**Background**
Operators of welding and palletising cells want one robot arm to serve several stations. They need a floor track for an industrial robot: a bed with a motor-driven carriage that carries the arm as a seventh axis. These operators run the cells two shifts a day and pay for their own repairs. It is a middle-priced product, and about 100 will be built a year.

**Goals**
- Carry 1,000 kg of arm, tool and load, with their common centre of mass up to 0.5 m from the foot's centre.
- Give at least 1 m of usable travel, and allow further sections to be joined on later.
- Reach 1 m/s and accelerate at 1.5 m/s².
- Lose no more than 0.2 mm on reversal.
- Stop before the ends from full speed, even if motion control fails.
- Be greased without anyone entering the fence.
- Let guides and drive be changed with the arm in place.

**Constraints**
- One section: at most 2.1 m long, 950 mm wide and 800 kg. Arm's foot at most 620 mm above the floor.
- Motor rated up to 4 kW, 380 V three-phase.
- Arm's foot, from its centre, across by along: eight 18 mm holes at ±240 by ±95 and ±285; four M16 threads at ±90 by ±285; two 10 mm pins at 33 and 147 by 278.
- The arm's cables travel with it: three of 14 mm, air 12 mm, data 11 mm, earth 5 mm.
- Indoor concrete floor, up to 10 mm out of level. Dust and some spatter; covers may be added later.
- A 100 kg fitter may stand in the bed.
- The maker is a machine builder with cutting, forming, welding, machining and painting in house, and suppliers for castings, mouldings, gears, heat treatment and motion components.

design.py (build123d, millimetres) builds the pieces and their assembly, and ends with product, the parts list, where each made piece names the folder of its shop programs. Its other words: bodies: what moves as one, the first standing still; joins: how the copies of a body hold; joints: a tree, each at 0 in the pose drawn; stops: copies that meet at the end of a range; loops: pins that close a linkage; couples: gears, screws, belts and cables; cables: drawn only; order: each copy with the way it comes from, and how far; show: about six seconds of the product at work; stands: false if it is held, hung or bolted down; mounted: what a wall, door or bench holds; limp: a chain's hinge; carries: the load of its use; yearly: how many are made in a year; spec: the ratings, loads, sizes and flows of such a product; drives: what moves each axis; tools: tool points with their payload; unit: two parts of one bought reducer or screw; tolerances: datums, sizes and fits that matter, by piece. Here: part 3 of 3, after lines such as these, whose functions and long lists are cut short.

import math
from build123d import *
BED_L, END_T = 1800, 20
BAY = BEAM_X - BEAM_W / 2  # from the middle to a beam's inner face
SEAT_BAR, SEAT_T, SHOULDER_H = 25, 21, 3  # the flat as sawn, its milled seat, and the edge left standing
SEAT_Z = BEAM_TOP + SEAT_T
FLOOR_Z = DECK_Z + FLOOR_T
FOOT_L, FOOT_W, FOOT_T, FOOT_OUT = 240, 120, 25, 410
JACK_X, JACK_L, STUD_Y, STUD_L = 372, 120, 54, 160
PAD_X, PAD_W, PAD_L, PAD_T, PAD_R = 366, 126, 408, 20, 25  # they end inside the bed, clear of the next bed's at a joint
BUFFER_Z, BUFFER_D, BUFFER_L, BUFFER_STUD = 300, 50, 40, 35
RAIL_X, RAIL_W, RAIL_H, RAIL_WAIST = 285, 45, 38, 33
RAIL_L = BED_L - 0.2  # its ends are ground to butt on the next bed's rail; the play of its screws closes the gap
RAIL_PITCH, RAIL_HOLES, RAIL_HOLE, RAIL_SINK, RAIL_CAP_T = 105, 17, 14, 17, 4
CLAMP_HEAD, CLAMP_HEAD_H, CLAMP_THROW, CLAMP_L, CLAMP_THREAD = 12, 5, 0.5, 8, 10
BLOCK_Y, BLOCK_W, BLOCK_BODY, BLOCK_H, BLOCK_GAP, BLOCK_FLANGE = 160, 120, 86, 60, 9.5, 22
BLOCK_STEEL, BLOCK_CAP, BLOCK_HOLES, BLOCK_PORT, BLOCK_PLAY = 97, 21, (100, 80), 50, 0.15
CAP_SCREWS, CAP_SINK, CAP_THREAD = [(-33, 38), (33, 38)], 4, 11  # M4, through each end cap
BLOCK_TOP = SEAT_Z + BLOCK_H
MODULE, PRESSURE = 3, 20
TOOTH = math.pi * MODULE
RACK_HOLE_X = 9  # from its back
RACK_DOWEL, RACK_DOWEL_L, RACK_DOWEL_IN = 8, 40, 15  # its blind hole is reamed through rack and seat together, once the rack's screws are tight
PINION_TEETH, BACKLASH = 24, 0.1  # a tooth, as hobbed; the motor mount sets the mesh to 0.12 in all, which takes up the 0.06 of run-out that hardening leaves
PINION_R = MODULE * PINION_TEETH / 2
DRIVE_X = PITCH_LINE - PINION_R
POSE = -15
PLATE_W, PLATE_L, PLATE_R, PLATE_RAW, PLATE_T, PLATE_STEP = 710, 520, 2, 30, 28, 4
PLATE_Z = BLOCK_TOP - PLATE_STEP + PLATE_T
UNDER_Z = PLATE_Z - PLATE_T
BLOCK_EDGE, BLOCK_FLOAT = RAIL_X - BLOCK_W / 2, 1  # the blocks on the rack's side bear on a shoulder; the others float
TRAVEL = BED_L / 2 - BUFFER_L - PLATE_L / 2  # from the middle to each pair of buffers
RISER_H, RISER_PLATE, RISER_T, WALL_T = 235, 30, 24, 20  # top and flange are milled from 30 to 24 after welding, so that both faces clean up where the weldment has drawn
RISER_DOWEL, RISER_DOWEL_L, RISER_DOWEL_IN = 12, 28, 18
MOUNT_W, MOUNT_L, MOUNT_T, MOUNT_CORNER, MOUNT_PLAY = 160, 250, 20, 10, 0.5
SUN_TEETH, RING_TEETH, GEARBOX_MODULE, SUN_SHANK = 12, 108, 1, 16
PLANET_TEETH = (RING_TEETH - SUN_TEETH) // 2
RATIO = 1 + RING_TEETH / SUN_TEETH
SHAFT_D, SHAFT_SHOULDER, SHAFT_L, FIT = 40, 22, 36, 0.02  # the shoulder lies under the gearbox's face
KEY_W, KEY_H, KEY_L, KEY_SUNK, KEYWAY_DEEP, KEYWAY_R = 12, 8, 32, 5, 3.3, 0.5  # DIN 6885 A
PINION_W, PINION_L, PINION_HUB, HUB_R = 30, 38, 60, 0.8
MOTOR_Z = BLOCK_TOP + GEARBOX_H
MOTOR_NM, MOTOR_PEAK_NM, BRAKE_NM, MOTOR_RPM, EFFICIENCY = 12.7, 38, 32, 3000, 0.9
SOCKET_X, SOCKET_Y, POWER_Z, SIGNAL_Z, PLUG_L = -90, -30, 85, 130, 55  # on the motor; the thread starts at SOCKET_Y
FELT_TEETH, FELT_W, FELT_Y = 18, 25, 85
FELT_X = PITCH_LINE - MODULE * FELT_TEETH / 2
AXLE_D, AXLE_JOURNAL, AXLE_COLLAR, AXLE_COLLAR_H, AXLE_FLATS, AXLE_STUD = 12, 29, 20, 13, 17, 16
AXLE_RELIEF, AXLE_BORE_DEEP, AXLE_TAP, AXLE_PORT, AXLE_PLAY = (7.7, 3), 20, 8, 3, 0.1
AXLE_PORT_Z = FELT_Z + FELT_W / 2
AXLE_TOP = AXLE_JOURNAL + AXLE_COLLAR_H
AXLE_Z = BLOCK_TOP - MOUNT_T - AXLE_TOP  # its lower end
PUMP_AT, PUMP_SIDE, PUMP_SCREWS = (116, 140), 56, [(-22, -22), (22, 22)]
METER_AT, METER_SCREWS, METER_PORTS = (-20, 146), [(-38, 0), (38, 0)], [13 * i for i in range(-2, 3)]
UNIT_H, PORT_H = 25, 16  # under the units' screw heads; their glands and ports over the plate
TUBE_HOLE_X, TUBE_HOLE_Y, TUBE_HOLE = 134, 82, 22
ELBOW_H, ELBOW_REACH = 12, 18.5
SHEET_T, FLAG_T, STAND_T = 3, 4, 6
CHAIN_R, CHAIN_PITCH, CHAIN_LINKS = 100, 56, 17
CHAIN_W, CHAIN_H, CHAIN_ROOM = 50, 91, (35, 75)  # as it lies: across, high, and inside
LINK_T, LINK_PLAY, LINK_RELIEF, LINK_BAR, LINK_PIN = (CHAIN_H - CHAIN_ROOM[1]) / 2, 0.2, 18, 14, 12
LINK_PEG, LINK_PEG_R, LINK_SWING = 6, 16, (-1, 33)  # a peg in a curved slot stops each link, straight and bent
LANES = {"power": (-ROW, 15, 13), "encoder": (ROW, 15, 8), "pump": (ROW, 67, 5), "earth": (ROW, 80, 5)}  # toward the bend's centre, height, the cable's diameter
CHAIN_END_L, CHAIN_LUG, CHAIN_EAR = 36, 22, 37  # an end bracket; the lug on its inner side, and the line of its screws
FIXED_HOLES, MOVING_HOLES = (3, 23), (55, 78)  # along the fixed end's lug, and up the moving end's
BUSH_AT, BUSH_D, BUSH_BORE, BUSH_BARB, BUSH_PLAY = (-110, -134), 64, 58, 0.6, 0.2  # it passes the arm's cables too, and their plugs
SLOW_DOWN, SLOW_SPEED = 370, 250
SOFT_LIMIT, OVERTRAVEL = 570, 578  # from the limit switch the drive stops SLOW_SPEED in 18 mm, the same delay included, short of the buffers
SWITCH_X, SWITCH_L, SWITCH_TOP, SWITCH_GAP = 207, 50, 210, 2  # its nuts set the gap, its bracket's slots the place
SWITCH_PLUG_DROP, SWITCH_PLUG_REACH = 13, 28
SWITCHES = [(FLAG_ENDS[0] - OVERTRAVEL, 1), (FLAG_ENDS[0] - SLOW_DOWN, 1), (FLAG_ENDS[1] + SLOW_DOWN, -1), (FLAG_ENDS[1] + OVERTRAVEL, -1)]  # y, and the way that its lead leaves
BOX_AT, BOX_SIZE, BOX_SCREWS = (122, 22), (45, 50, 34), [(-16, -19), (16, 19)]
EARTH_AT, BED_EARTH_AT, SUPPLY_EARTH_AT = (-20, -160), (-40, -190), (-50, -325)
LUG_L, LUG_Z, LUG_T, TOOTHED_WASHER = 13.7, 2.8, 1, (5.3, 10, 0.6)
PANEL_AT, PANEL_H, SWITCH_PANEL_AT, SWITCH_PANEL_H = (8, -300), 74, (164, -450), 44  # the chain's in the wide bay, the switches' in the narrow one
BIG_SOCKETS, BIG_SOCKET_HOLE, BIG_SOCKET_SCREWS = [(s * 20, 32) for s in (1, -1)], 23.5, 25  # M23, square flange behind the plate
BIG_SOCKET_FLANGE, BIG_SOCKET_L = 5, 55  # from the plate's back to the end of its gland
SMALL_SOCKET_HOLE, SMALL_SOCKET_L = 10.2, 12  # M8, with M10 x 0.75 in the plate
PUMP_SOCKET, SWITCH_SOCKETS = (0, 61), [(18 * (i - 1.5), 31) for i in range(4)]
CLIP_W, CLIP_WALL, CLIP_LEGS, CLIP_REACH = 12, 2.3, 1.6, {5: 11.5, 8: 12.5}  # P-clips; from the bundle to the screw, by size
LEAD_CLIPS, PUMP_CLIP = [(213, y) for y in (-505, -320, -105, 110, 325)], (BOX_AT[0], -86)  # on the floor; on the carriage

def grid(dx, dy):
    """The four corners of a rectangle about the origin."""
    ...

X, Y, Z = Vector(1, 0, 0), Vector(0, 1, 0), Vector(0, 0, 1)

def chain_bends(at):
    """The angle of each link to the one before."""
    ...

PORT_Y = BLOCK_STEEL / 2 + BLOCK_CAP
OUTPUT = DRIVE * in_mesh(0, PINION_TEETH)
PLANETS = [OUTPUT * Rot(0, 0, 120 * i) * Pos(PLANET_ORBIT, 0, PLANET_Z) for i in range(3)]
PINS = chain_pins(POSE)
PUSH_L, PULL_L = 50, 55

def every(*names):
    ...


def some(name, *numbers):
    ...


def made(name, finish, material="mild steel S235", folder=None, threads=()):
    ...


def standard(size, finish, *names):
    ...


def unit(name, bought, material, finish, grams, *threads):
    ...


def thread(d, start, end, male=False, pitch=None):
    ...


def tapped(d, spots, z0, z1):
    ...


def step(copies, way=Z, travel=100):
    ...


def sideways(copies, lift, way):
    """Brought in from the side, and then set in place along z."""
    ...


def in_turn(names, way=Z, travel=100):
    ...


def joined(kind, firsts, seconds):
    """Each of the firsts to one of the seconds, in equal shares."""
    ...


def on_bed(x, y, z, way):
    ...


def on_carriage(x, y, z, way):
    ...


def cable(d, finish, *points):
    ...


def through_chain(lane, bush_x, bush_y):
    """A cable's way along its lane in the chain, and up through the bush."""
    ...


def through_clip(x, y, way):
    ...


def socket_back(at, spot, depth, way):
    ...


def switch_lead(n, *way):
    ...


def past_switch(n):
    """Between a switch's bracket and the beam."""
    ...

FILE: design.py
def round_panel(side, spot):
    """Through a clip, between the socket plate and the beam, and back into a socket."""
    (x, y), z = LEAD_CLIPS[0], FLOOR_Z + spot[1]
    turn, bend = (LEAD_X - SWITCH_PANEL_AT[0] - spot[0]) / 2, SWITCH_PANEL_AT[1] + 20
    return [*through_clip(x + side * 1.9, y, Y), on_bed(LEAD_X, bend, z + side * 2, Y), on_bed(LEAD_X - turn, bend + turn, z, -X), socket_back(SWITCH_PANEL_AT, spot, SMALL_SOCKET_L, -Y)]


def down_the_bay(side, spot):
    """Through the clips along the beam, and into a socket."""
    clips = [point for x, y in LEAD_CLIPS[:0:-1] for point in through_clip(x + side * 1.9, y, -Y)]
    return [*clips, socket_back(SWITCH_PANEL_AT, spot, 40, -Y), socket_back(SWITCH_PANEL_AT, spot, SMALL_SOCKET_L, -Y)]


def to_motor(z, bush_x, bush_y):
    """From the bush up to a plug on the motor."""
    return [on_carriage(BUSH_AT[0] + bush_x, BUSH_AT[1] + bush_y, MOTOR_Z + z - 60, Z), on_carriage(DRIVE_X + SOCKET_X, SOCKET_Y - PLUG_L, MOTOR_Z + z, Y)]


def run(start, end):
    count = math.ceil(abs(end - start) / CHAIN_PITCH)
    stride = (end - start) / count
    for at in (start + stride * (i + 1) for i in range(count)):
        y = at - stride / 2
        room = min(abs(y - start), abs(y - end), max(SLOW_DOWN - abs(y) - abs(stride) / 2, 0) + SLOW_SPEED**2 / 2 / ACCELERATION)
        links = {name: bend - drawn for name, bend, drawn in list(zip(LINK_NAMES, chain_bends(at), BENDS))[1:-1]}
        yield {"move": {"track": at - POSE, **links}, "seconds": round(abs(stride) / min(SPEED, math.sqrt(2 * ACCELERATION * room)), 3), "steady": True}


def grease_tube(port, side, lane, *way):
    """From an outlet of the distributor down through the carriage; lane: its place in the hole."""
    x, hole, z = METER_AT[0] + METER_PORTS[port], side * TUBE_HOLE_X, PLATE_Z + UNIT_H + 8
    out = Vector(hole - x, TUBE_HOLE_Y - METER_AT[1] - 30, 0).normalized()
    return cable(4, "white plastic", on_carriage(x, METER_AT[1], z, Z), on_carriage(x + 14 * out.X, METER_AT[1] + 14 * out.Y, z + 14, out),
                 on_carriage(hole - side * 20, TUBE_HOLE_Y + lane, z + 8, X * side), on_carriage(hole, TUBE_HOLE_Y + lane, z - 12, -Z), on_carriage(hole, TUBE_HOLE_Y + lane, UNDER_Z + 8, -Z), *way)


def to_block(side, end, lane):
    x, y, z = side * (RAIL_X - ELBOW_REACH), BLOCK_Y - PORT_Y - ELBOW_H, SEAT_Z + BLOCK_PORT
    start = on_carriage(side * (TUBE_HOLE_X + 14), TUBE_HOLE_Y + lane, z, X * side)
    across = [on_carriage(x - side * 44, y - 10, z, X * side), on_carriage(x - side * 24, y - 30, z, -Y), on_carriage(x - side * 24, 20 - y, z, -Y)]
    return [start, *(across if end < 0 else []), on_carriage(x, end * y, z, X * side)]


GREY, ORANGE, BLACK, DARK, OILED, LACQUER = "#565a63 paint", "#f0501a paint", "#1e1d1c paint", "#2c2b2f paint", "#464a28 paint", "#e4e0b4 paint"
BURNT, ZINC, BRIGHT, WAXED, PLASTIC = "blackened steel", "zinc steel", "ground steel", "#8c8660 oiled steel", "black plastic"
RAIL = f"profile rail 45 for ball guide blocks, {RAIL_L} long, ends ground for a butt joint"
GUIDE = "linear guide block 45 on recirculating balls, flanged, 77.6 kN"
SERVO = (f"AC servo motor 4 kW 380 V {MOTOR_RPM} rpm {MOTOR_NM} N m with built-on planetary gearbox 142, one stage 10:1, backlash 3 arcmin, output on tapered roller bearings for 15 kN radial, "
         f"with PTC thermal protector, 24 V brake {BRAKE_NM} N m and multi-turn absolute encoder")
CHAIN = f"energy chain 75 x 35 inside, bend radius {CHAIN_R}, {CHAIN_LINKS} links that open, for side mounting, with separators, end brackets and cable clamps"
BUFFER = "polyurethane buffer 50 x 40, 80 Shore A, with stud M12 x 35"
CONTROL_SOCKET = "keyed panel plug M8 A with 4 pins and potted lead, front mount M10 x 0.75, 30 V 3 A"
PUMP = "grease pump 24 V 5 W with 125 cm3 cartridge"
THRUST, PEAK_THRUST = (round(torque * RATIO * EFFICIENCY / PINION_R * 1000, -2) for torque in (MOTOR_NM, MOTOR_PEAK_NM))
SPEED, ACCELERATION = round(MOTOR_RPM / 60 / RATIO * PINION_TEETH * TOOTH), 2000
LOW_END, HIGH_END = -TRAVEL - POSE, TRAVEL - POSE
LEAD_X, LEAD_Z = BAY - 3, SWITCH_TOP - SWITCH_L - SWITCH_PLUG_DROP
LUG_UP, CLIP_UP = TOOTHED_WASHER[2] + LUG_Z, 5 / 2 + CLIP_WALL
LINK_NAMES, BENDS = [f"link {n + 1}" for n in range(CHAIN_LINKS)], chain_bends(POSE)
LINK_COPIES = [f"{'Separator' if n % 2 else 'Chain'} link-{n // 2 + 1}" for n in range(CHAIN_LINKS)]
DRIVE_CASE = ("Gearbox housing", "Gearbox bearing", "Motor housing", "Motor stator", "Motor bearing", "Motor brake", "Motor encoder", "Encoder cover")
RISER_WALLS = ("Riser front wall", "Riser rear wall", "Riser side wall", "Riser rib")
RISER_SIDES = ((-Y, (1, 2, 3, 4)), (Y, (5, 6, 7, 8)), (-X, (9, 10)), (X, (11, 12)))
STOP_ENDS = ((-Y, (1, 4)), (Y, (2, 3)))

product = {
    "name": "Robot floor track, 1000 kg (seventh axis)",
    "yearly": 100,
    "pieces": {
        **{k: v for name in ("Beam", "Beam end cap", "Cross member", "Rack rib", "Gusset") for k, v in made(name, GREY).items()},
        **made("Stop plate", GREY, "structural steel S355"),
        **{k: v for name in ("Wide floor sheet", "Narrow floor sheet") for k, v in made(name, "#6f6a6a paint", "steel DC01").items()},
        **{k: v for name in ("Chain bracket", "Switch bracket", "Switch flag", "Connector plate", "Switch socket plate") for k, v in made(name, DARK).items()},
        **made("Glide sheet", ZINC, "galvanised steel DX51D"),
        **{k: v for name in ("Riser flange", *RISER_WALLS) for k, v in made(name, ORANGE).items()},
        # Only the milled robot face has the clear lacquer; the rim and underside are orange like the walls
        "Riser top": {"folder": "riser_top", "material": "mild steel S235", "finish": LACQUER, "inside": ORANGE},
        **made("End cross plate", OILED),
        **made("Rail seat", WAXED),
        **made("Rack seat", WAXED),
        **made("Foot base", GREY, threads=tapped(20, [(0, 0)], FOOT_T, 0)),
        **made("Floor plate", BLACK, threads=tapped(20, [(0, -STUD_Y), (0, STUD_Y)], PAD_T, 0)),
        **made("Carriage plate", DARK),
        **made("Motor mount", BURNT, "steel C45", threads=tapped(10, [(FELT_X - DRIVE_X, FELT_Y)], 0, -MOUNT_T)),
        **made("Adjuster block", BURNT, "steel C45"),
        **made("Zero block", BURNT),
        **made("Pointer", BURNT, folder="zero_block"),
        **made("Pinion", BRIGHT, "case-hardening steel 16MnCr5"),
        **made("End washer", BURNT, "alloy steel 42CrMo4"),
        **made("Felt axle", BURNT, "free-cutting steel 11SMnPb30", threads=[thread(6, (0, 0, 0), (0, 0, AXLE_TAP)), thread(10, (0, 0, AXLE_TOP + AXLE_RELIEF[1]), (0, 0, AXLE_TOP + AXLE_STUD), True)]),
        **unit("Guide rail", RAIL, "bearing steel", BRIGHT, 18700),
        **unit("Guide block", GUIDE, "bearing steel", BRIGHT, 2500, *tapped(12, grid(*BLOCK_HOLES), BLOCK_H, BLOCK_H - BLOCK_FLANGE),
               *[thread(4, (x, s * BLOCK_STEEL / 2, z), (x, s * (BLOCK_STEEL / 2 - CAP_THREAD), z)) for x, z in CAP_SCREWS for s in (-1, 1)]),
        **unit("Block end cap", GUIDE, "acetal (POM)", PLASTIC, 120, thread(6, (0, BLOCK_CAP / 2, BLOCK_PORT), (0, BLOCK_CAP / 2 - 8, BLOCK_PORT))),
        **unit("Rail cap", "hole cap for size 45 rail", "acetal (POM)", PLASTIC, 2),
        **unit("Rail clamp screw", "eccentric-head clamp screw M6 x 8", "alloy steel", ZINC, 6, thread(6, (0, 0, 0), (0, 0, -CLAMP_L), True)),
        **unit("Rack", "rack module 3, 29 x 29, 172 straight teeth, hardened 55 HRC and ground, quality 6", "steel C45", BRIGHT, 9200),
        **unit("Buffer", BUFFER, "polyurethane rubber", "#d0182c rubber", 85),
        **unit("Buffer stud", BUFFER, "zinc steel", ZINC, 75, thread(12, (0, 0, 0), (0, 0, -BUFFER_STUD), True)),
        **unit("Gearbox housing", SERVO, "steel", "#8b8f94 paint", 7000),
        **unit("Gearbox seal", "rotary shaft seal 50 x 80 x 8, type A, nbr", "rubber", "black rubber", 48),
        **unit("Gearbox bearing", SERVO, "bearing steel", BRIGHT, 370),
        **unit("Gearbox output", SERVO, "alloy steel", BRIGHT, 2050, *tapped(12, [(0, 0)], -SHAFT_SHOULDER - SHAFT_L, 28 - SHAFT_SHOULDER - SHAFT_L)),
        **unit("Gearbox planet", SERVO, "alloy steel", BRIGHT, 275),
        **unit("Gearbox sun", SERVO, "alloy steel", BRIGHT, 70),
        **unit("Motor housing", SERVO, "aluminium", "#26262a paint", 1900, *[thread(23, (SOCKET_X, SOCKET_Y - 10, z), (SOCKET_X, SOCKET_Y, z), True, 1) for z in (POWER_Z, SIGNAL_Z)]),
        **unit("Motor stator", SERVO, "electrical steel", "copper", 5000),
        **unit("Motor bearing", SERVO, "bearing steel", BRIGHT, 130),
        **unit("Motor rotor", SERVO, "steel", BRIGHT, 3200),
        **unit("Motor brake", SERVO, "steel", ZINC, 2300),
        **unit("Motor encoder", SERVO, "aluminium", "aluminium", 100),
        **unit("Encoder cover", SERVO, "aluminium", "aluminium", 170),
        **unit("Motor plug", "keyed circular plug M23, 630 V 30 A", "zinc", "nickel", 110, thread(23, (0, 0, 0), (0, 0, 10), pitch=1)),
        **unit("Motor socket", "keyed circular connector M23, flanged coupling with pins and cable gland, IP67, 630 V 30 A", "zinc", "nickel", 130,
               *tapped(3, grid(BIG_SOCKET_SCREWS, BIG_SOCKET_SCREWS), 0, -BIG_SOCKET_FLANGE)),
        **unit("Control socket", CONTROL_SOCKET, "brass", "nickel", 6, thread(10, (0, 0, 0), (0, 0, -SMALL_SOCKET_L), True, 0.75)),
        **unit("Control socket nut", CONTROL_SOCKET, "brass", "nickel", 1, thread(10, (0, 0, 0), (0, 0, 2.5), pitch=0.75)),
        **unit("Proximity switch", "inductive safety proximity switch M12 x 50, 4 mm, 24 V, two OSSD outputs, normally closed, PL d, short-circuit proof, for an M12 plug", "brass", "nickel", 30, thread(12, (0, 0, 0), (0, 0, -SWITCH_L), True, 1)),

        **unit("Switch plug", "keyed cable plug M12 A, angled, metal housing, 60 V 4 A", "zinc", "nickel", 25, thread(12, (0, 0, 0), (0, 0, 7), pitch=1)),
        **unit("Lead clip", "rubber-lined steel cable clamp for a bundle of 8, M5", "zinc steel", ZINC, 6),
        **unit("Pump cable clip", "rubber-lined steel cable clamp for a cable of 5, M5", "zinc steel", ZINC, 5),
        **{k: v for name in ("Bracket washer", "Chain end washer") for k, v in unit(name, "thick washer M5, DIN 7349, 5.3 x 15 x 2", "zinc steel", ZINC, 2.4).items()},
        **unit("Earth washer", "serrated lock washer M5, DIN 6798 A, 5.3 x 10 x 0.6", "spring steel", ZINC, 0.3),  # its teeth are left undrawn
        **unit("Junction box", "junction box 45 x 50 x 34, IP66, with terminals", "aluminium", "#8b8f94 paint", 110, *[thread(12, (0, s * BOX_SIZE[1] / 2, PORT_H), (0, s * (BOX_SIZE[1] / 2 - 4), PORT_H), pitch=1.5) for s in (-1, 1)]),
        **unit("Earth terminal", "bare tubular cable lug, 6 mm2, 5.3 hole", "copper", "tin", 1.5),
        **unit("Cable bush", f"snap-in cable bush for a {BUSH_D} hole in {PLATE_T} plate", "PA6", PLASTIC, 22),
        **unit("Chain link", CHAIN, "PA6-GF30", PLASTIC, 75),
        **unit("Separator link", CHAIN, "PA6-GF30", PLASTIC, 83),
        **unit("Chain fixed end", CHAIN, "PA6-GF30", PLASTIC, 65),
        **unit("Chain moving end", CHAIN, "PA6-GF30", PLASTIC, 80, *[thread(5, (CHAIN_END_L, CHAIN_EAR, z), (CHAIN_END_L - LINK_BAR - 1, CHAIN_EAR, z)) for z in MOVING_HOLES]),
        **unit("Cable clamp", CHAIN, "rubber", "black rubber", 28),
        **unit("Grease pump", PUMP, "aluminium", PLASTIC, 380),
        **unit("Grease cartridge", PUMP, "PP", "#d9cfa6 plastic", 150),
        **unit("Grease distributor", "progressive grease distributor, 5 outlets for 4 mm tube", "zinc steel", ZINC, 420),
        **unit("Grease elbow", "push-in elbow M6, 4 mm tube, for grease, 80 bar", "brass", "nickel", 14, thread(6, (0, 0, 0), (0, 0, -6), True)),
        **unit("Grease nipple", "grease nipple M6, DIN 71412 C, 90 degrees", "zinc steel", ZINC, 8.3, thread(6, (0, 0, 0), (0, 0, -5.5), True)),
        **unit("Felt gear", "felt lubricating gear, module 3, 18 teeth, 25 wide", "felt", "#cfc6b0 felt", 25),
        **unit("Felt washer", "shim ring 12 x 18 x 1, steel, DIN 988", "steel", "bright steel", 1),
        **unit("Circlip", "shaft circlip DIN 471 12 x 1, groove 11.5 x 1.1", "spring steel", BURNT, 0.5),
        **unit("Key", f"parallel key DIN6885 A {KEY_W} x {KEY_H} x {KEY_L}, steel C45", "steel C45", "bright steel", 22),
        **unit("Rack dowel", f"hardened dowel pin ISO 8735 {RACK_DOWEL} m6 x {RACK_DOWEL_L}, with pulling thread M5 and air flat", "bearing steel", BRIGHT, 14),
        **unit("Stop spring washer", "spring lock washer M12, DIN 7980, square section, 12.2 x 18 x 2.5", "spring steel", BURNT, 2),
        **unit("Riser spring washer", "spring lock washer M12, DIN 7980, square section, 12.2 x 18 x 2.5", "spring steel", BURNT, 2),
        **unit("Hold-down spring washer", "spring lock washer M20, DIN 7980, square section, 20.2 x 30.6 x 4.5", "spring steel", BURNT, 13),
        **standard("GLAND M12", PLASTIC, "Cable gland"),
        **standard(f"ROD M20x{STUD_L}", BURNT, "Hold-down stud"),
        **standard(f"ISO4017 M20x{JACK_L}", BURNT, "Jack screw"),
        **standard(f"ISO4026 M8x{PUSH_L}", BURNT, "Push screw"),
        **standard("ISO4032 M20", BURNT, "Hold-down nut", "Jack nut"),
        **standard("ISO7089 M20", BURNT, "Hold-down washer"),
        **standard("ISO7089 M12", BURNT, "Stop washer", "Riser washer", "Mount washer"),
        **standard("ISO7089 M12", ZINC, "Buffer washer"),
        **standard("ISO7089 M5", ZINC, "Clip washer", "Chain anchor washer", "Glide sheet washer"),
        **standard("ISO4032 M12", ZINC, "Buffer nut"),
        **standard("ISO4035 M8", BURNT, "Push screw nut"),
        **standard("ISO4035 M12x1", "nickel", "Switch nut"),
        **standard(f"ISO2338 {RISER_DOWEL}x{RISER_DOWEL_L}", BRIGHT, "Riser dowel"),
        **standard("ISO4762 M12x40", BURNT, "Stop screw", "Rail screw"),
        **standard("ISO4762 M12x45", BURNT, "Mount screw"),
        **standard("ISO4762 M12x50", BURNT, "Riser screw"),
        **standard("ISO4762 M12x30", BURNT, "Block screw", "Pinion screw, thread lock"),
        **standard("ISO4762 M10x30", BURNT, "Gearbox screw"),
        **standard("ISO4762 M8x35", BURNT, "Rack screw"),
        **standard("ISO4762 M8x25", BURNT, "Adjuster screw"),
        **standard(f"ISO4762 M8x{PULL_L}", BURNT, "Pull screw"),
        **standard("ISO4762 M6x30", BURNT, "Zero screw", "Pointer screw"),
        **standard("ISO4762 M5x35", BURNT, "Unit screw"),
        **standard("ISO4762 M5x20", BURNT, "Chain anchor screw", "Chain end screw"),
        **standard("ISO4762 M5x12", BURNT, "Flag screw, thread lock", "Chain bracket screw, thread lock"),
        **standard("ISO4762 M5x10", BURNT, "Glide sheet screw"),
        **standard("ISO4762 M5x8", BURNT, "Earth screw", "Clip screw", "Connector plate screw"),
        **standard("ISO4762 M5x16", BURNT, "Bracket screw"),
        **standard("ISO4762 M4x25", BURNT, "End cap screw"),
        **standard("ISO4762 M3x8", BURNT, "Socket screw"),
    },
    "bodies": {
        "bed": [],
        "carriage": every(
            "Guide block", "Block end cap", "End cap screw", "Grease nipple", "Grease elbow", "Carriage plate", "Block screw", "Motor mount", "Mount washer", "Mount screw",
            "Adjuster block", "Adjuster screw", "Push screw", "Push screw nut", "Pull screw", *DRIVE_CASE, "Gearbox seal", "Gearbox screw", "Motor plug",
            "Felt axle", "Felt washer", "Circlip", "Grease pump", "Grease cartridge", "Grease distributor", "Junction box", "Cable gland", "Unit screw", "Cable bush", "Pump cable clip",
            "Switch flag", "Flag screw, thread lock", "Pointer", "Pointer screw", "Chain moving end", "Chain bracket", "Chain end washer", "Chain end screw", "Chain bracket screw, thread lock",
            "Riser dowel", "Riser flange", *RISER_WALLS, "Riser top", "Riser washer", "Riser spring washer", "Riser screw") + ["Earth washer-2", "Earth terminal-2", "Earth screw-2", "Cable clamp-2", "Clip washer-6", "Clip screw-6"],
        "pinion": every("Gearbox output", "Key", "Pinion", "End washer", "Pinion screw, thread lock"),
        "rotor": every("Motor rotor", "Gearbox sun"),
        "felt gear": every("Felt gear"),
        **{name: [copy] for name, copy in zip(LINK_NAMES, LINK_COPIES)},
        **{f"planet {n}": some("Gearbox planet", n) for n in (1, 2, 3)},
    },
    "joins": [
        # MAG welds; seats and floor sheets are stitch-welded
        *joined("weld", every("Beam end cap"), every("Beam")),
        *joined("weld", some("Beam end cap", 1, 4, 2, 3), every("End cross plate")),
        *(join for beam in every("Beam") for join in joined("weld", every("Cross member"), [beam])),
        *joined("weld", every("Cross member", "End cross plate", "Rack seat"), every("Rack rib")),
        *(join for sheet in every("Narrow floor sheet", "Wide floor sheet") for join in joined("weld", every("Cross member"), [sheet])),
        *joined("weld", every("Narrow floor sheet", "Wide floor sheet"), every("Beam")),  # and to rib and end cross plates, across their root gaps
        *joined("weld", every("Rail seat"), every("Beam")),  # the ends of all three seats also to the plates under them
        *joined("weld", every("Foot base"), every("Beam")),
        *joined("weld", every("Gusset"), every("Beam")),
        *joined("weld", every("Gusset"), every("Foot base")),
        *(join for plate in every("Riser flange", "Riser top") for join in joined("weld", every(*RISER_WALLS), [plate])),
        *joined("weld", every("Riser side wall") + some("Riser rib", 4, 5), every("Riser front wall")),
        *joined("weld", every("Riser side wall") + some("Riser rib", 1, 2, 3), every("Riser rear wall")),
        *joined("press", every("Rail cap"), every("Guide rail")),
        *(join for holder in every("Rack", "Rack seat") for join in joined("press", every("Rack dowel"), [holder])),
        *joined("press", every("Riser dowel"), every("Carriage plate")),
        ["Cable bush-1", "Carriage plate-1", "snap"],
        ["Circlip-1", "Felt axle-1", "snap"],
        ["Gearbox seal-1", "Gearbox housing-1", "press"],
        ["Key-1", "Gearbox output-1", "press"],
    ],
    "joints": [
        {"name": "track", "type": "slide", "on": "bed", "moves": "carriage", "at": [0, POSE, BLOCK_TOP], "axis": [0, 1, 0], "range": [LOW_END, HIGH_END]},
        *({"name": name, "type": "hinge", "on": before, "moves": name, "at": list(pin + Z * CHAIN_H / 2), "axis": [0, 0, 1], "range": [swing - bend for swing in LINK_SWING], "limp": True}
          for name, before, pin, bend in zip(LINK_NAMES, ["bed", *LINK_NAMES], PINS, BENDS)),
        {"name": "pinion", "type": "hinge", "on": "carriage", "moves": "pinion", "at": [DRIVE_X, POSE, BLOCK_TOP], "axis": [0, 0, 1]},
        {"name": "rotor", "type": "hinge", "on": "carriage", "moves": "rotor", "at": [DRIVE_X, POSE, MOTOR_Z], "axis": [0, 0, 1]},
        {"name": "felt gear", "type": "hinge", "on": "carriage", "moves": "felt gear", "at": [FELT_X, POSE + FELT_Y, AXLE_Z + AXLE_PORT_Z], "axis": [0, 0, 1]},
        *({"name": f"planet {i + 1}", "type": "hinge", "on": "pinion", "moves": f"planet {i + 1}", "at": list(place.position), "axis": [0, 0, 1]} for i, place in enumerate(PLANETS)),
    ],
    "loops": [{"between": ["carriage", LINK_NAMES[-1]], "at": list(PINS[-1] + Z * CHAIN_H / 2), "axis": [0, 0, 1]}],
    "stops": [  # buffers 4 and 3, on the other beam, meet it at the same places
        {"joint": "track", "at": LOW_END, "between": ["Carriage plate-1", "Buffer-1"]},
        {"joint": "track", "at": HIGH_END, "between": ["Carriage plate-1", "Buffer-2"]},
    ],
    "couples": [
        {"follows": "pinion", "drive": "track", "ratio": -math.degrees(1 / PINION_R), "between": ["Pinion-1", "Rack-1"]},
        {"follows": "felt gear", "drive": "track", "ratio": -math.degrees(2 / MODULE / FELT_TEETH), "between": ["Felt gear-1", "Rack-1"]},
        # The teeth inside the gearbox are left undrawn
        {"follows": "rotor", "drive": "pinion", "ratio": RATIO, "between": ["Gearbox sun-1", "Gearbox planet-1"], "unit": True},
        *({"follows": f"planet {n}", "drive": "pinion", "ratio": -RING_TEETH / PLANET_TEETH, "between": [f"Gearbox planet-{n}", "Gearbox housing-1"], "unit": True} for n in (1, 2, 3)),
    ],
    # The brake holds 8.9 kN along the track; an arm's emergency stop may push harder for a moment, and then it slips and spares the teeth
    "drives": [{"joint": "track", "by": ["Motor stator-1", "Motor rotor-1"], "rated": THRUST, "peak": PEAK_THRUST, "speed": SPEED, "brake": True}],
    "tools": [{"on": "Riser top-1", "at": [0, POSE, PLATE_Z + RISER_H], "payload_kg": 1000}],
    "carries": [{"on": ["Riser top-1"], "newtons": 9810}],
    # The cabinet, with servo drive, PLC, safety controller and 24 V supply, stands apart; its cables plug in at the two socket plates.
    # A 16 A breaker and the drive's own trips guard the motor's circuit, and a 2 A fuse each 24 V output.
    # 380 V 3-phase, 9 A rated and 27 A peak, from the servo drive: motor, by the power cable (4 x 2.5 mm2) from M23 socket 1.
    # 24 V 1.2 A from the drive's brake output: brake, by the screened pair in the power cable. The stop button makes the drive stop, then the safety controller takes torque and brake supply off.
    # 5 V 0.2 A from the drive's feedback input: absolute encoder, by the encoder cable from M23 socket 2.
    # 24 V 0.3 A from a PLC output: grease pump, from M8 socket 1 by way of the junction box.
    # 24 V 0.1 A from the safety controller, and two of its inputs for each switch: high slow-down (M8 socket 2), high limit (3), low limit (4) and low slow-down (5).
    # An open slow-down switch sets the drive's safely limited speed; too much speed there, or an open limit switch, stops it as the stop button does. The high one's edge also checks the zero.
    # Earth: the motor by the power cable; the bed by the cabinet's own wire under earth screw 3; the carriage by 6 mm2 from the bed.
    # The arm's cables come with the arm: they run unbroken from its cabinet along the wide bay, through ARM_LANES and the bush, and out of the riser's window or opening.
    "cables": [
        cable(LANES["power"][2], "black rubber", socket_back(PANEL_AT, BIG_SOCKETS[0], SHEET_T + BIG_SOCKET_L, Y), *through_chain("power", -10, -12), *to_motor(POWER_Z, -2, -10)),
        cable(LANES["encoder"][2], "black rubber", socket_back(PANEL_AT, BIG_SOCKETS[1], SHEET_T + BIG_SOCKET_L, Y), *through_chain("encoder", 6, -18), *to_motor(SIGNAL_Z, 20, -16)),
        cable(LANES["pump"][2], "black rubber", socket_back(PANEL_AT, PUMP_SOCKET, SMALL_SOCKET_L, Y), *through_chain("pump", 16, 0),
              on_carriage(BUSH_AT[0] + 46, BUSH_AT[1], PLATE_Z + 12, X), on_carriage(PUMP_CLIP[0] - 36, BUSH_AT[1], PLATE_Z + CLIP_UP, X),
              *(on_carriage(PUMP_CLIP[0], PUMP_CLIP[1] + s * CLIP_W / 2, PLATE_Z + CLIP_UP, Y) for s in (-2, 1)),
              *(on_carriage(BOX_AT[0], BOX_AT[1] - y, PLATE_Z + PORT_H, Y) for y in (BOX_SIZE[1] / 2 + 22, 6))),
        cable(5, "black rubber", on_carriage(BOX_AT[0], BOX_AT[1] + 6, PLATE_Z + PORT_H, Y), on_carriage(BOX_AT[0], BOX_AT[1] + BOX_SIZE[1] / 2 + 22, PLATE_Z + PORT_H, Y), on_carriage(PUMP_AT[0], PUMP_AT[1] - PUMP_SIDE / 2 - 10, PLATE_Z + PORT_H, Y)),
        cable(LANES["earth"][2], "#b5c225 rubber", on_bed(BED_EARTH_AT[0], BED_EARTH_AT[1] + LUG_L, FLOOR_Z + LUG_UP, Y), *through_chain("earth", 16, -11),
              on_carriage(BUSH_AT[0] + 42, BUSH_AT[1] - 20, PLATE_Z + 12, X), on_carriage(EARTH_AT[0] - LUG_L, EARTH_AT[1], PLATE_Z + LUG_UP, X)),
        switch_lead(0, *past_switch(1), *round_panel(1, SWITCH_SOCKETS[2])),
        switch_lead(1, *round_panel(-1, SWITCH_SOCKETS[3])),
        switch_lead(2, *down_the_bay(-1, SWITCH_SOCKETS[0])),
        switch_lead(3, *past_switch(2), *down_the_bay(1, SWITCH_SOCKETS[1])),
        cable(4, "white plastic", on_carriage(PUMP_AT[0] - PUMP_SIDE / 2 - 10, PUMP_AT[1], PLATE_Z + PORT_H, -X), on_carriage(METER_AT[0] + 53, METER_AT[1], PLATE_Z + PORT_H, -X)),
        grease_tube(4, 1, 3, *to_block(1, 1, 3)),
        grease_tube(3, 1, -3, *to_block(1, -1, -3)),
        grease_tube(0, -1, 6, *to_block(-1, 1, 6)),
        grease_tube(1, -1, 0, *to_block(-1, -1, 0)),
        grease_tube(2, -1, -6, on_carriage(50 - TUBE_HOLE_X, FELT_Y, AXLE_Z - ELBOW_H, X), on_carriage(FELT_X - ELBOW_REACH, FELT_Y, AXLE_Z - ELBOW_H, X)),
    ],
    # The bed's three seats are cut from one zero, which leaves the rail seats in one plane and all shoulders parallel within 0.05
    # Cables and tubes are laid just before the riser goes on, and the clips, chain and glands are shut on them only then
    # Every screw, stud and axle in tapped metal, and each buffer nut, gets medium thread locker, but for the jack, push, pull and earth screws.
    "order": [
        {"group": "bed", "steps": [
            step(every("Foot base")),
            step(every("Beam"), Z, 200),
            *(step(some("Beam end cap", *numbers), way) for way, numbers in STOP_ENDS),
            *in_turn(["Gusset", "Cross member", "Wide floor sheet", "Narrow floor sheet", "Rack rib"], Z, 200),
            step(["End cross plate-1"], -Y),
            step(["End cross plate-2"], Y),
            *in_turn(["Rail seat", "Rack seat"]),
        ]},
        *in_turn(["Floor plate", "Hold-down stud"], Z, 200),
        step(["@bed"], Z, 200),
        {"group": "jacks", "steps": [step(every("Jack screw")), step(every("Jack nut"), -Z, 130)]},
        step(["@jacks"], Z, 160),
        *in_turn(["Hold-down washer", "Hold-down spring washer", "Hold-down nut"], Z, 120),
        *in_turn(["Guide rail", "Rail clamp screw", "Rail screw", "Rail cap", "Rack", "Rack screw", "Rack dowel", "Zero block", "Zero screw"], Z, 70),
        *(entry for n in (1, 2, 3, 4) for entry in (
            {"group": f"switch {n}", "steps": [step([f"Switch bracket-{n}"]), step([f"Proximity switch-{n}"]), step([f"Switch nut-{n}"], Z, 40), sideways([f"Switch nut-{n + 4}"], -36, -X)]},
            step([f"@switch {n}"], Z, 160))),
        {"put": ["Glide sheet-1"], "path": [list(Z * 3), list(X * -8), list(Z * 200)]},
        {"put": ["Connector plate-1"], "path": [list(Z * 3), list(X * -8), list(Z * 200)]},
        *in_turn(["Switch socket plate", "Lead clip", "Bracket washer", "Glide sheet washer"], Z, 160),
        step(every("Clip washer")[:-1], Z, 160),
        *in_turn(["Bracket screw", "Connector plate screw", "Glide sheet screw"], Z, 160),
        step(every("Clip screw")[:-1], Z, 160),
        *({"put": [f"Switch plug-{n + 1}"], "path": [list(Z * -8), list(Y * way * 45), list(Z * 120)]} for n, (_, way) in enumerate(SWITCHES)),
        step(every("Motor socket"), Y, 30),
        *in_turn(["Socket screw", "Control socket"], -Y, 30),
        step(every("Control socket nut"), Y, 20),
        step(some("Earth washer", 1, 3)),
        step(["Earth terminal-1"]),
        step(some("Earth screw", 1, 3)),
        {"put": every("Chain fixed end", "Chain link", "Separator link", "Chain moving end", "Cable clamp"), "path": [list(Z * 3), list(X * -8), list(Z * 200)]},
        *in_turn(["Chain anchor washer", "Chain anchor screw"], Z, 160),
        *(entry for n, way in ((1, -Y), (2, Y), (3, -Y), (4, Y)) for entry in (
            {"group": f"block {n}", "steps": [
                step([f"Guide block-{n}", *some("Block end cap", 2 * n - 1, 2 * n)]),
                step(some("End cap screw", 4 * n - 3, 4 * n - 2), Y, 30),
                step(some("End cap screw", 4 * n - 1, 4 * n), -Y, 30),
                step([f"Grease nipple-{n}"], way, 20),
                step([f"Grease elbow-{n}"], -way, 20),
            ]},
            step([f"@block {n}"], way, BED_L / 2))),
        {"group": "carriage", "steps": [
            step(every("Carriage plate")),
            *in_turn(["Motor mount", "Adjuster block", "Adjuster screw", "Switch flag", "Flag screw, thread lock", "Chain bracket", "Chain bracket screw, thread lock", "Pointer", "Pointer screw"], -Z),
            *in_turn(["Mount washer", "Mount screw"], Z, 60),
            *in_turn(["Push screw", "Push screw nut", "Pull screw"], -X, 60),
            {"group": "box", "steps": [step(every("Junction box")), step(["Cable gland-1"], -Y, 20), step(["Cable gland-2"], Y, 20)]},
            step(["@box"]),
            step(every("Grease pump", "Grease cartridge"), Z, 150),
            *in_turn(["Grease distributor", "Unit screw", "Cable bush", "Riser dowel", "Pump cable clip"], Z, 150),
            step(["Clip washer-6"]),
            step(["Clip screw-6"]),
            {"group": "drive", "steps": [
                step(every(*DRIVE_CASE, "Gearbox output", "Gearbox planet", "Gearbox sun", "Motor rotor")),
                step(every("Gearbox seal"), -Z, 60),
                step(every("Key"), (OUTPUT * Pos(1, 0, 0)).position - OUTPUT.position, 20),
                *in_turn(["Pinion", "End washer", "Pinion screw, thread lock"], -Z, 70),
            ]},
            step(["@drive"], Z, 240),
            step(every("Gearbox screw"), Z, 280),
            *in_turn(["Felt axle", "Felt gear", "Felt washer", "Circlip"], -Z, 70),
            step(["Grease elbow-5"], -Z, 20),
            step(["Earth washer-2"]),
            step(["Earth terminal-2"]),
            step(["Earth screw-2"]),
        ]},
        step(["@carriage"], Z, 200),
        step(every("Block screw"), Z, 120),
        *in_turn(["Chain end washer", "Chain end screw"], -Y, 60),
        *(step([f"{name}-{n}" for name in names for n in numbers], way * sense, 60) for names, sense in ((["Stop plate"], 1), (["Buffer", "Buffer stud"], -1), (["Buffer washer"], 1), (["Buffer nut"], 1)) for way, numbers in STOP_ENDS),
        *(step([f"{name}-{4 * n - k}" for n in numbers for k in range(4)], way, 60) for name in ("Stop washer", "Stop spring washer", "Stop screw") for way, numbers in STOP_ENDS),
        step(every("Motor plug"), -Y, 20),
        {"group": "riser", "steps": in_turn(["Riser flange", *RISER_WALLS, "Riser top"], Z, 200)},
        step(["@riser"], Z, 260),
        *(sideways(some(name, *numbers), 55, way) for name in ("Riser washer", "Riser spring washer", "Riser screw") for way, numbers in RISER_SIDES),
    ],
    "show": [*run(POSE, SOFT_LIMIT), *run(SOFT_LIMIT, -SOFT_LIMIT), *run(-SOFT_LIMIT, POSE)],
    "tolerances": {
        "Carriage plate": {"general": "ISO 2768-mK", "datums": [[RAIL_X, 0, PLATE_STEP - PLATE_T], [BLOCK_EDGE, 0, PLATE_STEP / 2 - PLATE_T]],
                           "features": [{"at": [DRIVE_X, s * MOUNT_L / 2, PLATE_STEP / 2 - PLATE_T], "place": 0.1} for s in (-1, 1)]},
        "Rail seat": {"general": "ISO 2768-mK", "datums": [[RAIL_HOLE, 0, SEAT_T], [RAIL_W / 2, 0, SEAT_T + SHOULDER_H / 2]]},
        "Rack seat": {"general": "ISO 2768-mK", "datums": [[-RACK_HOLE_X, 0, SEAT_T], [0, 0, SEAT_T + SHOULDER_H / 2]]},
        "Pinion": {"general": "ISO 2768-mK", "datums": [[-SHAFT_D / 2 - 3, 0, PINION_L], [-SHAFT_D / 2, 0, PINION_W / 2]], "features": [{"at": [-SHAFT_D / 2, 0, PINION_W / 2], "size": "H6"}]},
    },
    "stands": False,  # it is anchored to the floor, inside the robot's fence
    "mounted": every("Floor plate"),
    "spec": {
        "grams": 700000, "size": [2 * PAD_X + PAD_W, None, PLATE_Z + RISER_H], "volts": 380, "watts": 4000,
        "loads": [{"joint": "track", "newtons": PEAK_THRUST}],
        # The felt axle has the one grease way that is made here; the others lie in bought units and tubes
        "flows": [{"of": "grease", "bar": 5, "in": [FELT_X - ELBOW_REACH + 2, POSE + FELT_Y, AXLE_Z - ELBOW_H], "out": [FELT_X + AXLE_D / 3, POSE + FELT_Y, AXLE_Z + AXLE_PORT_Z], "bore": 2}],
    },
}
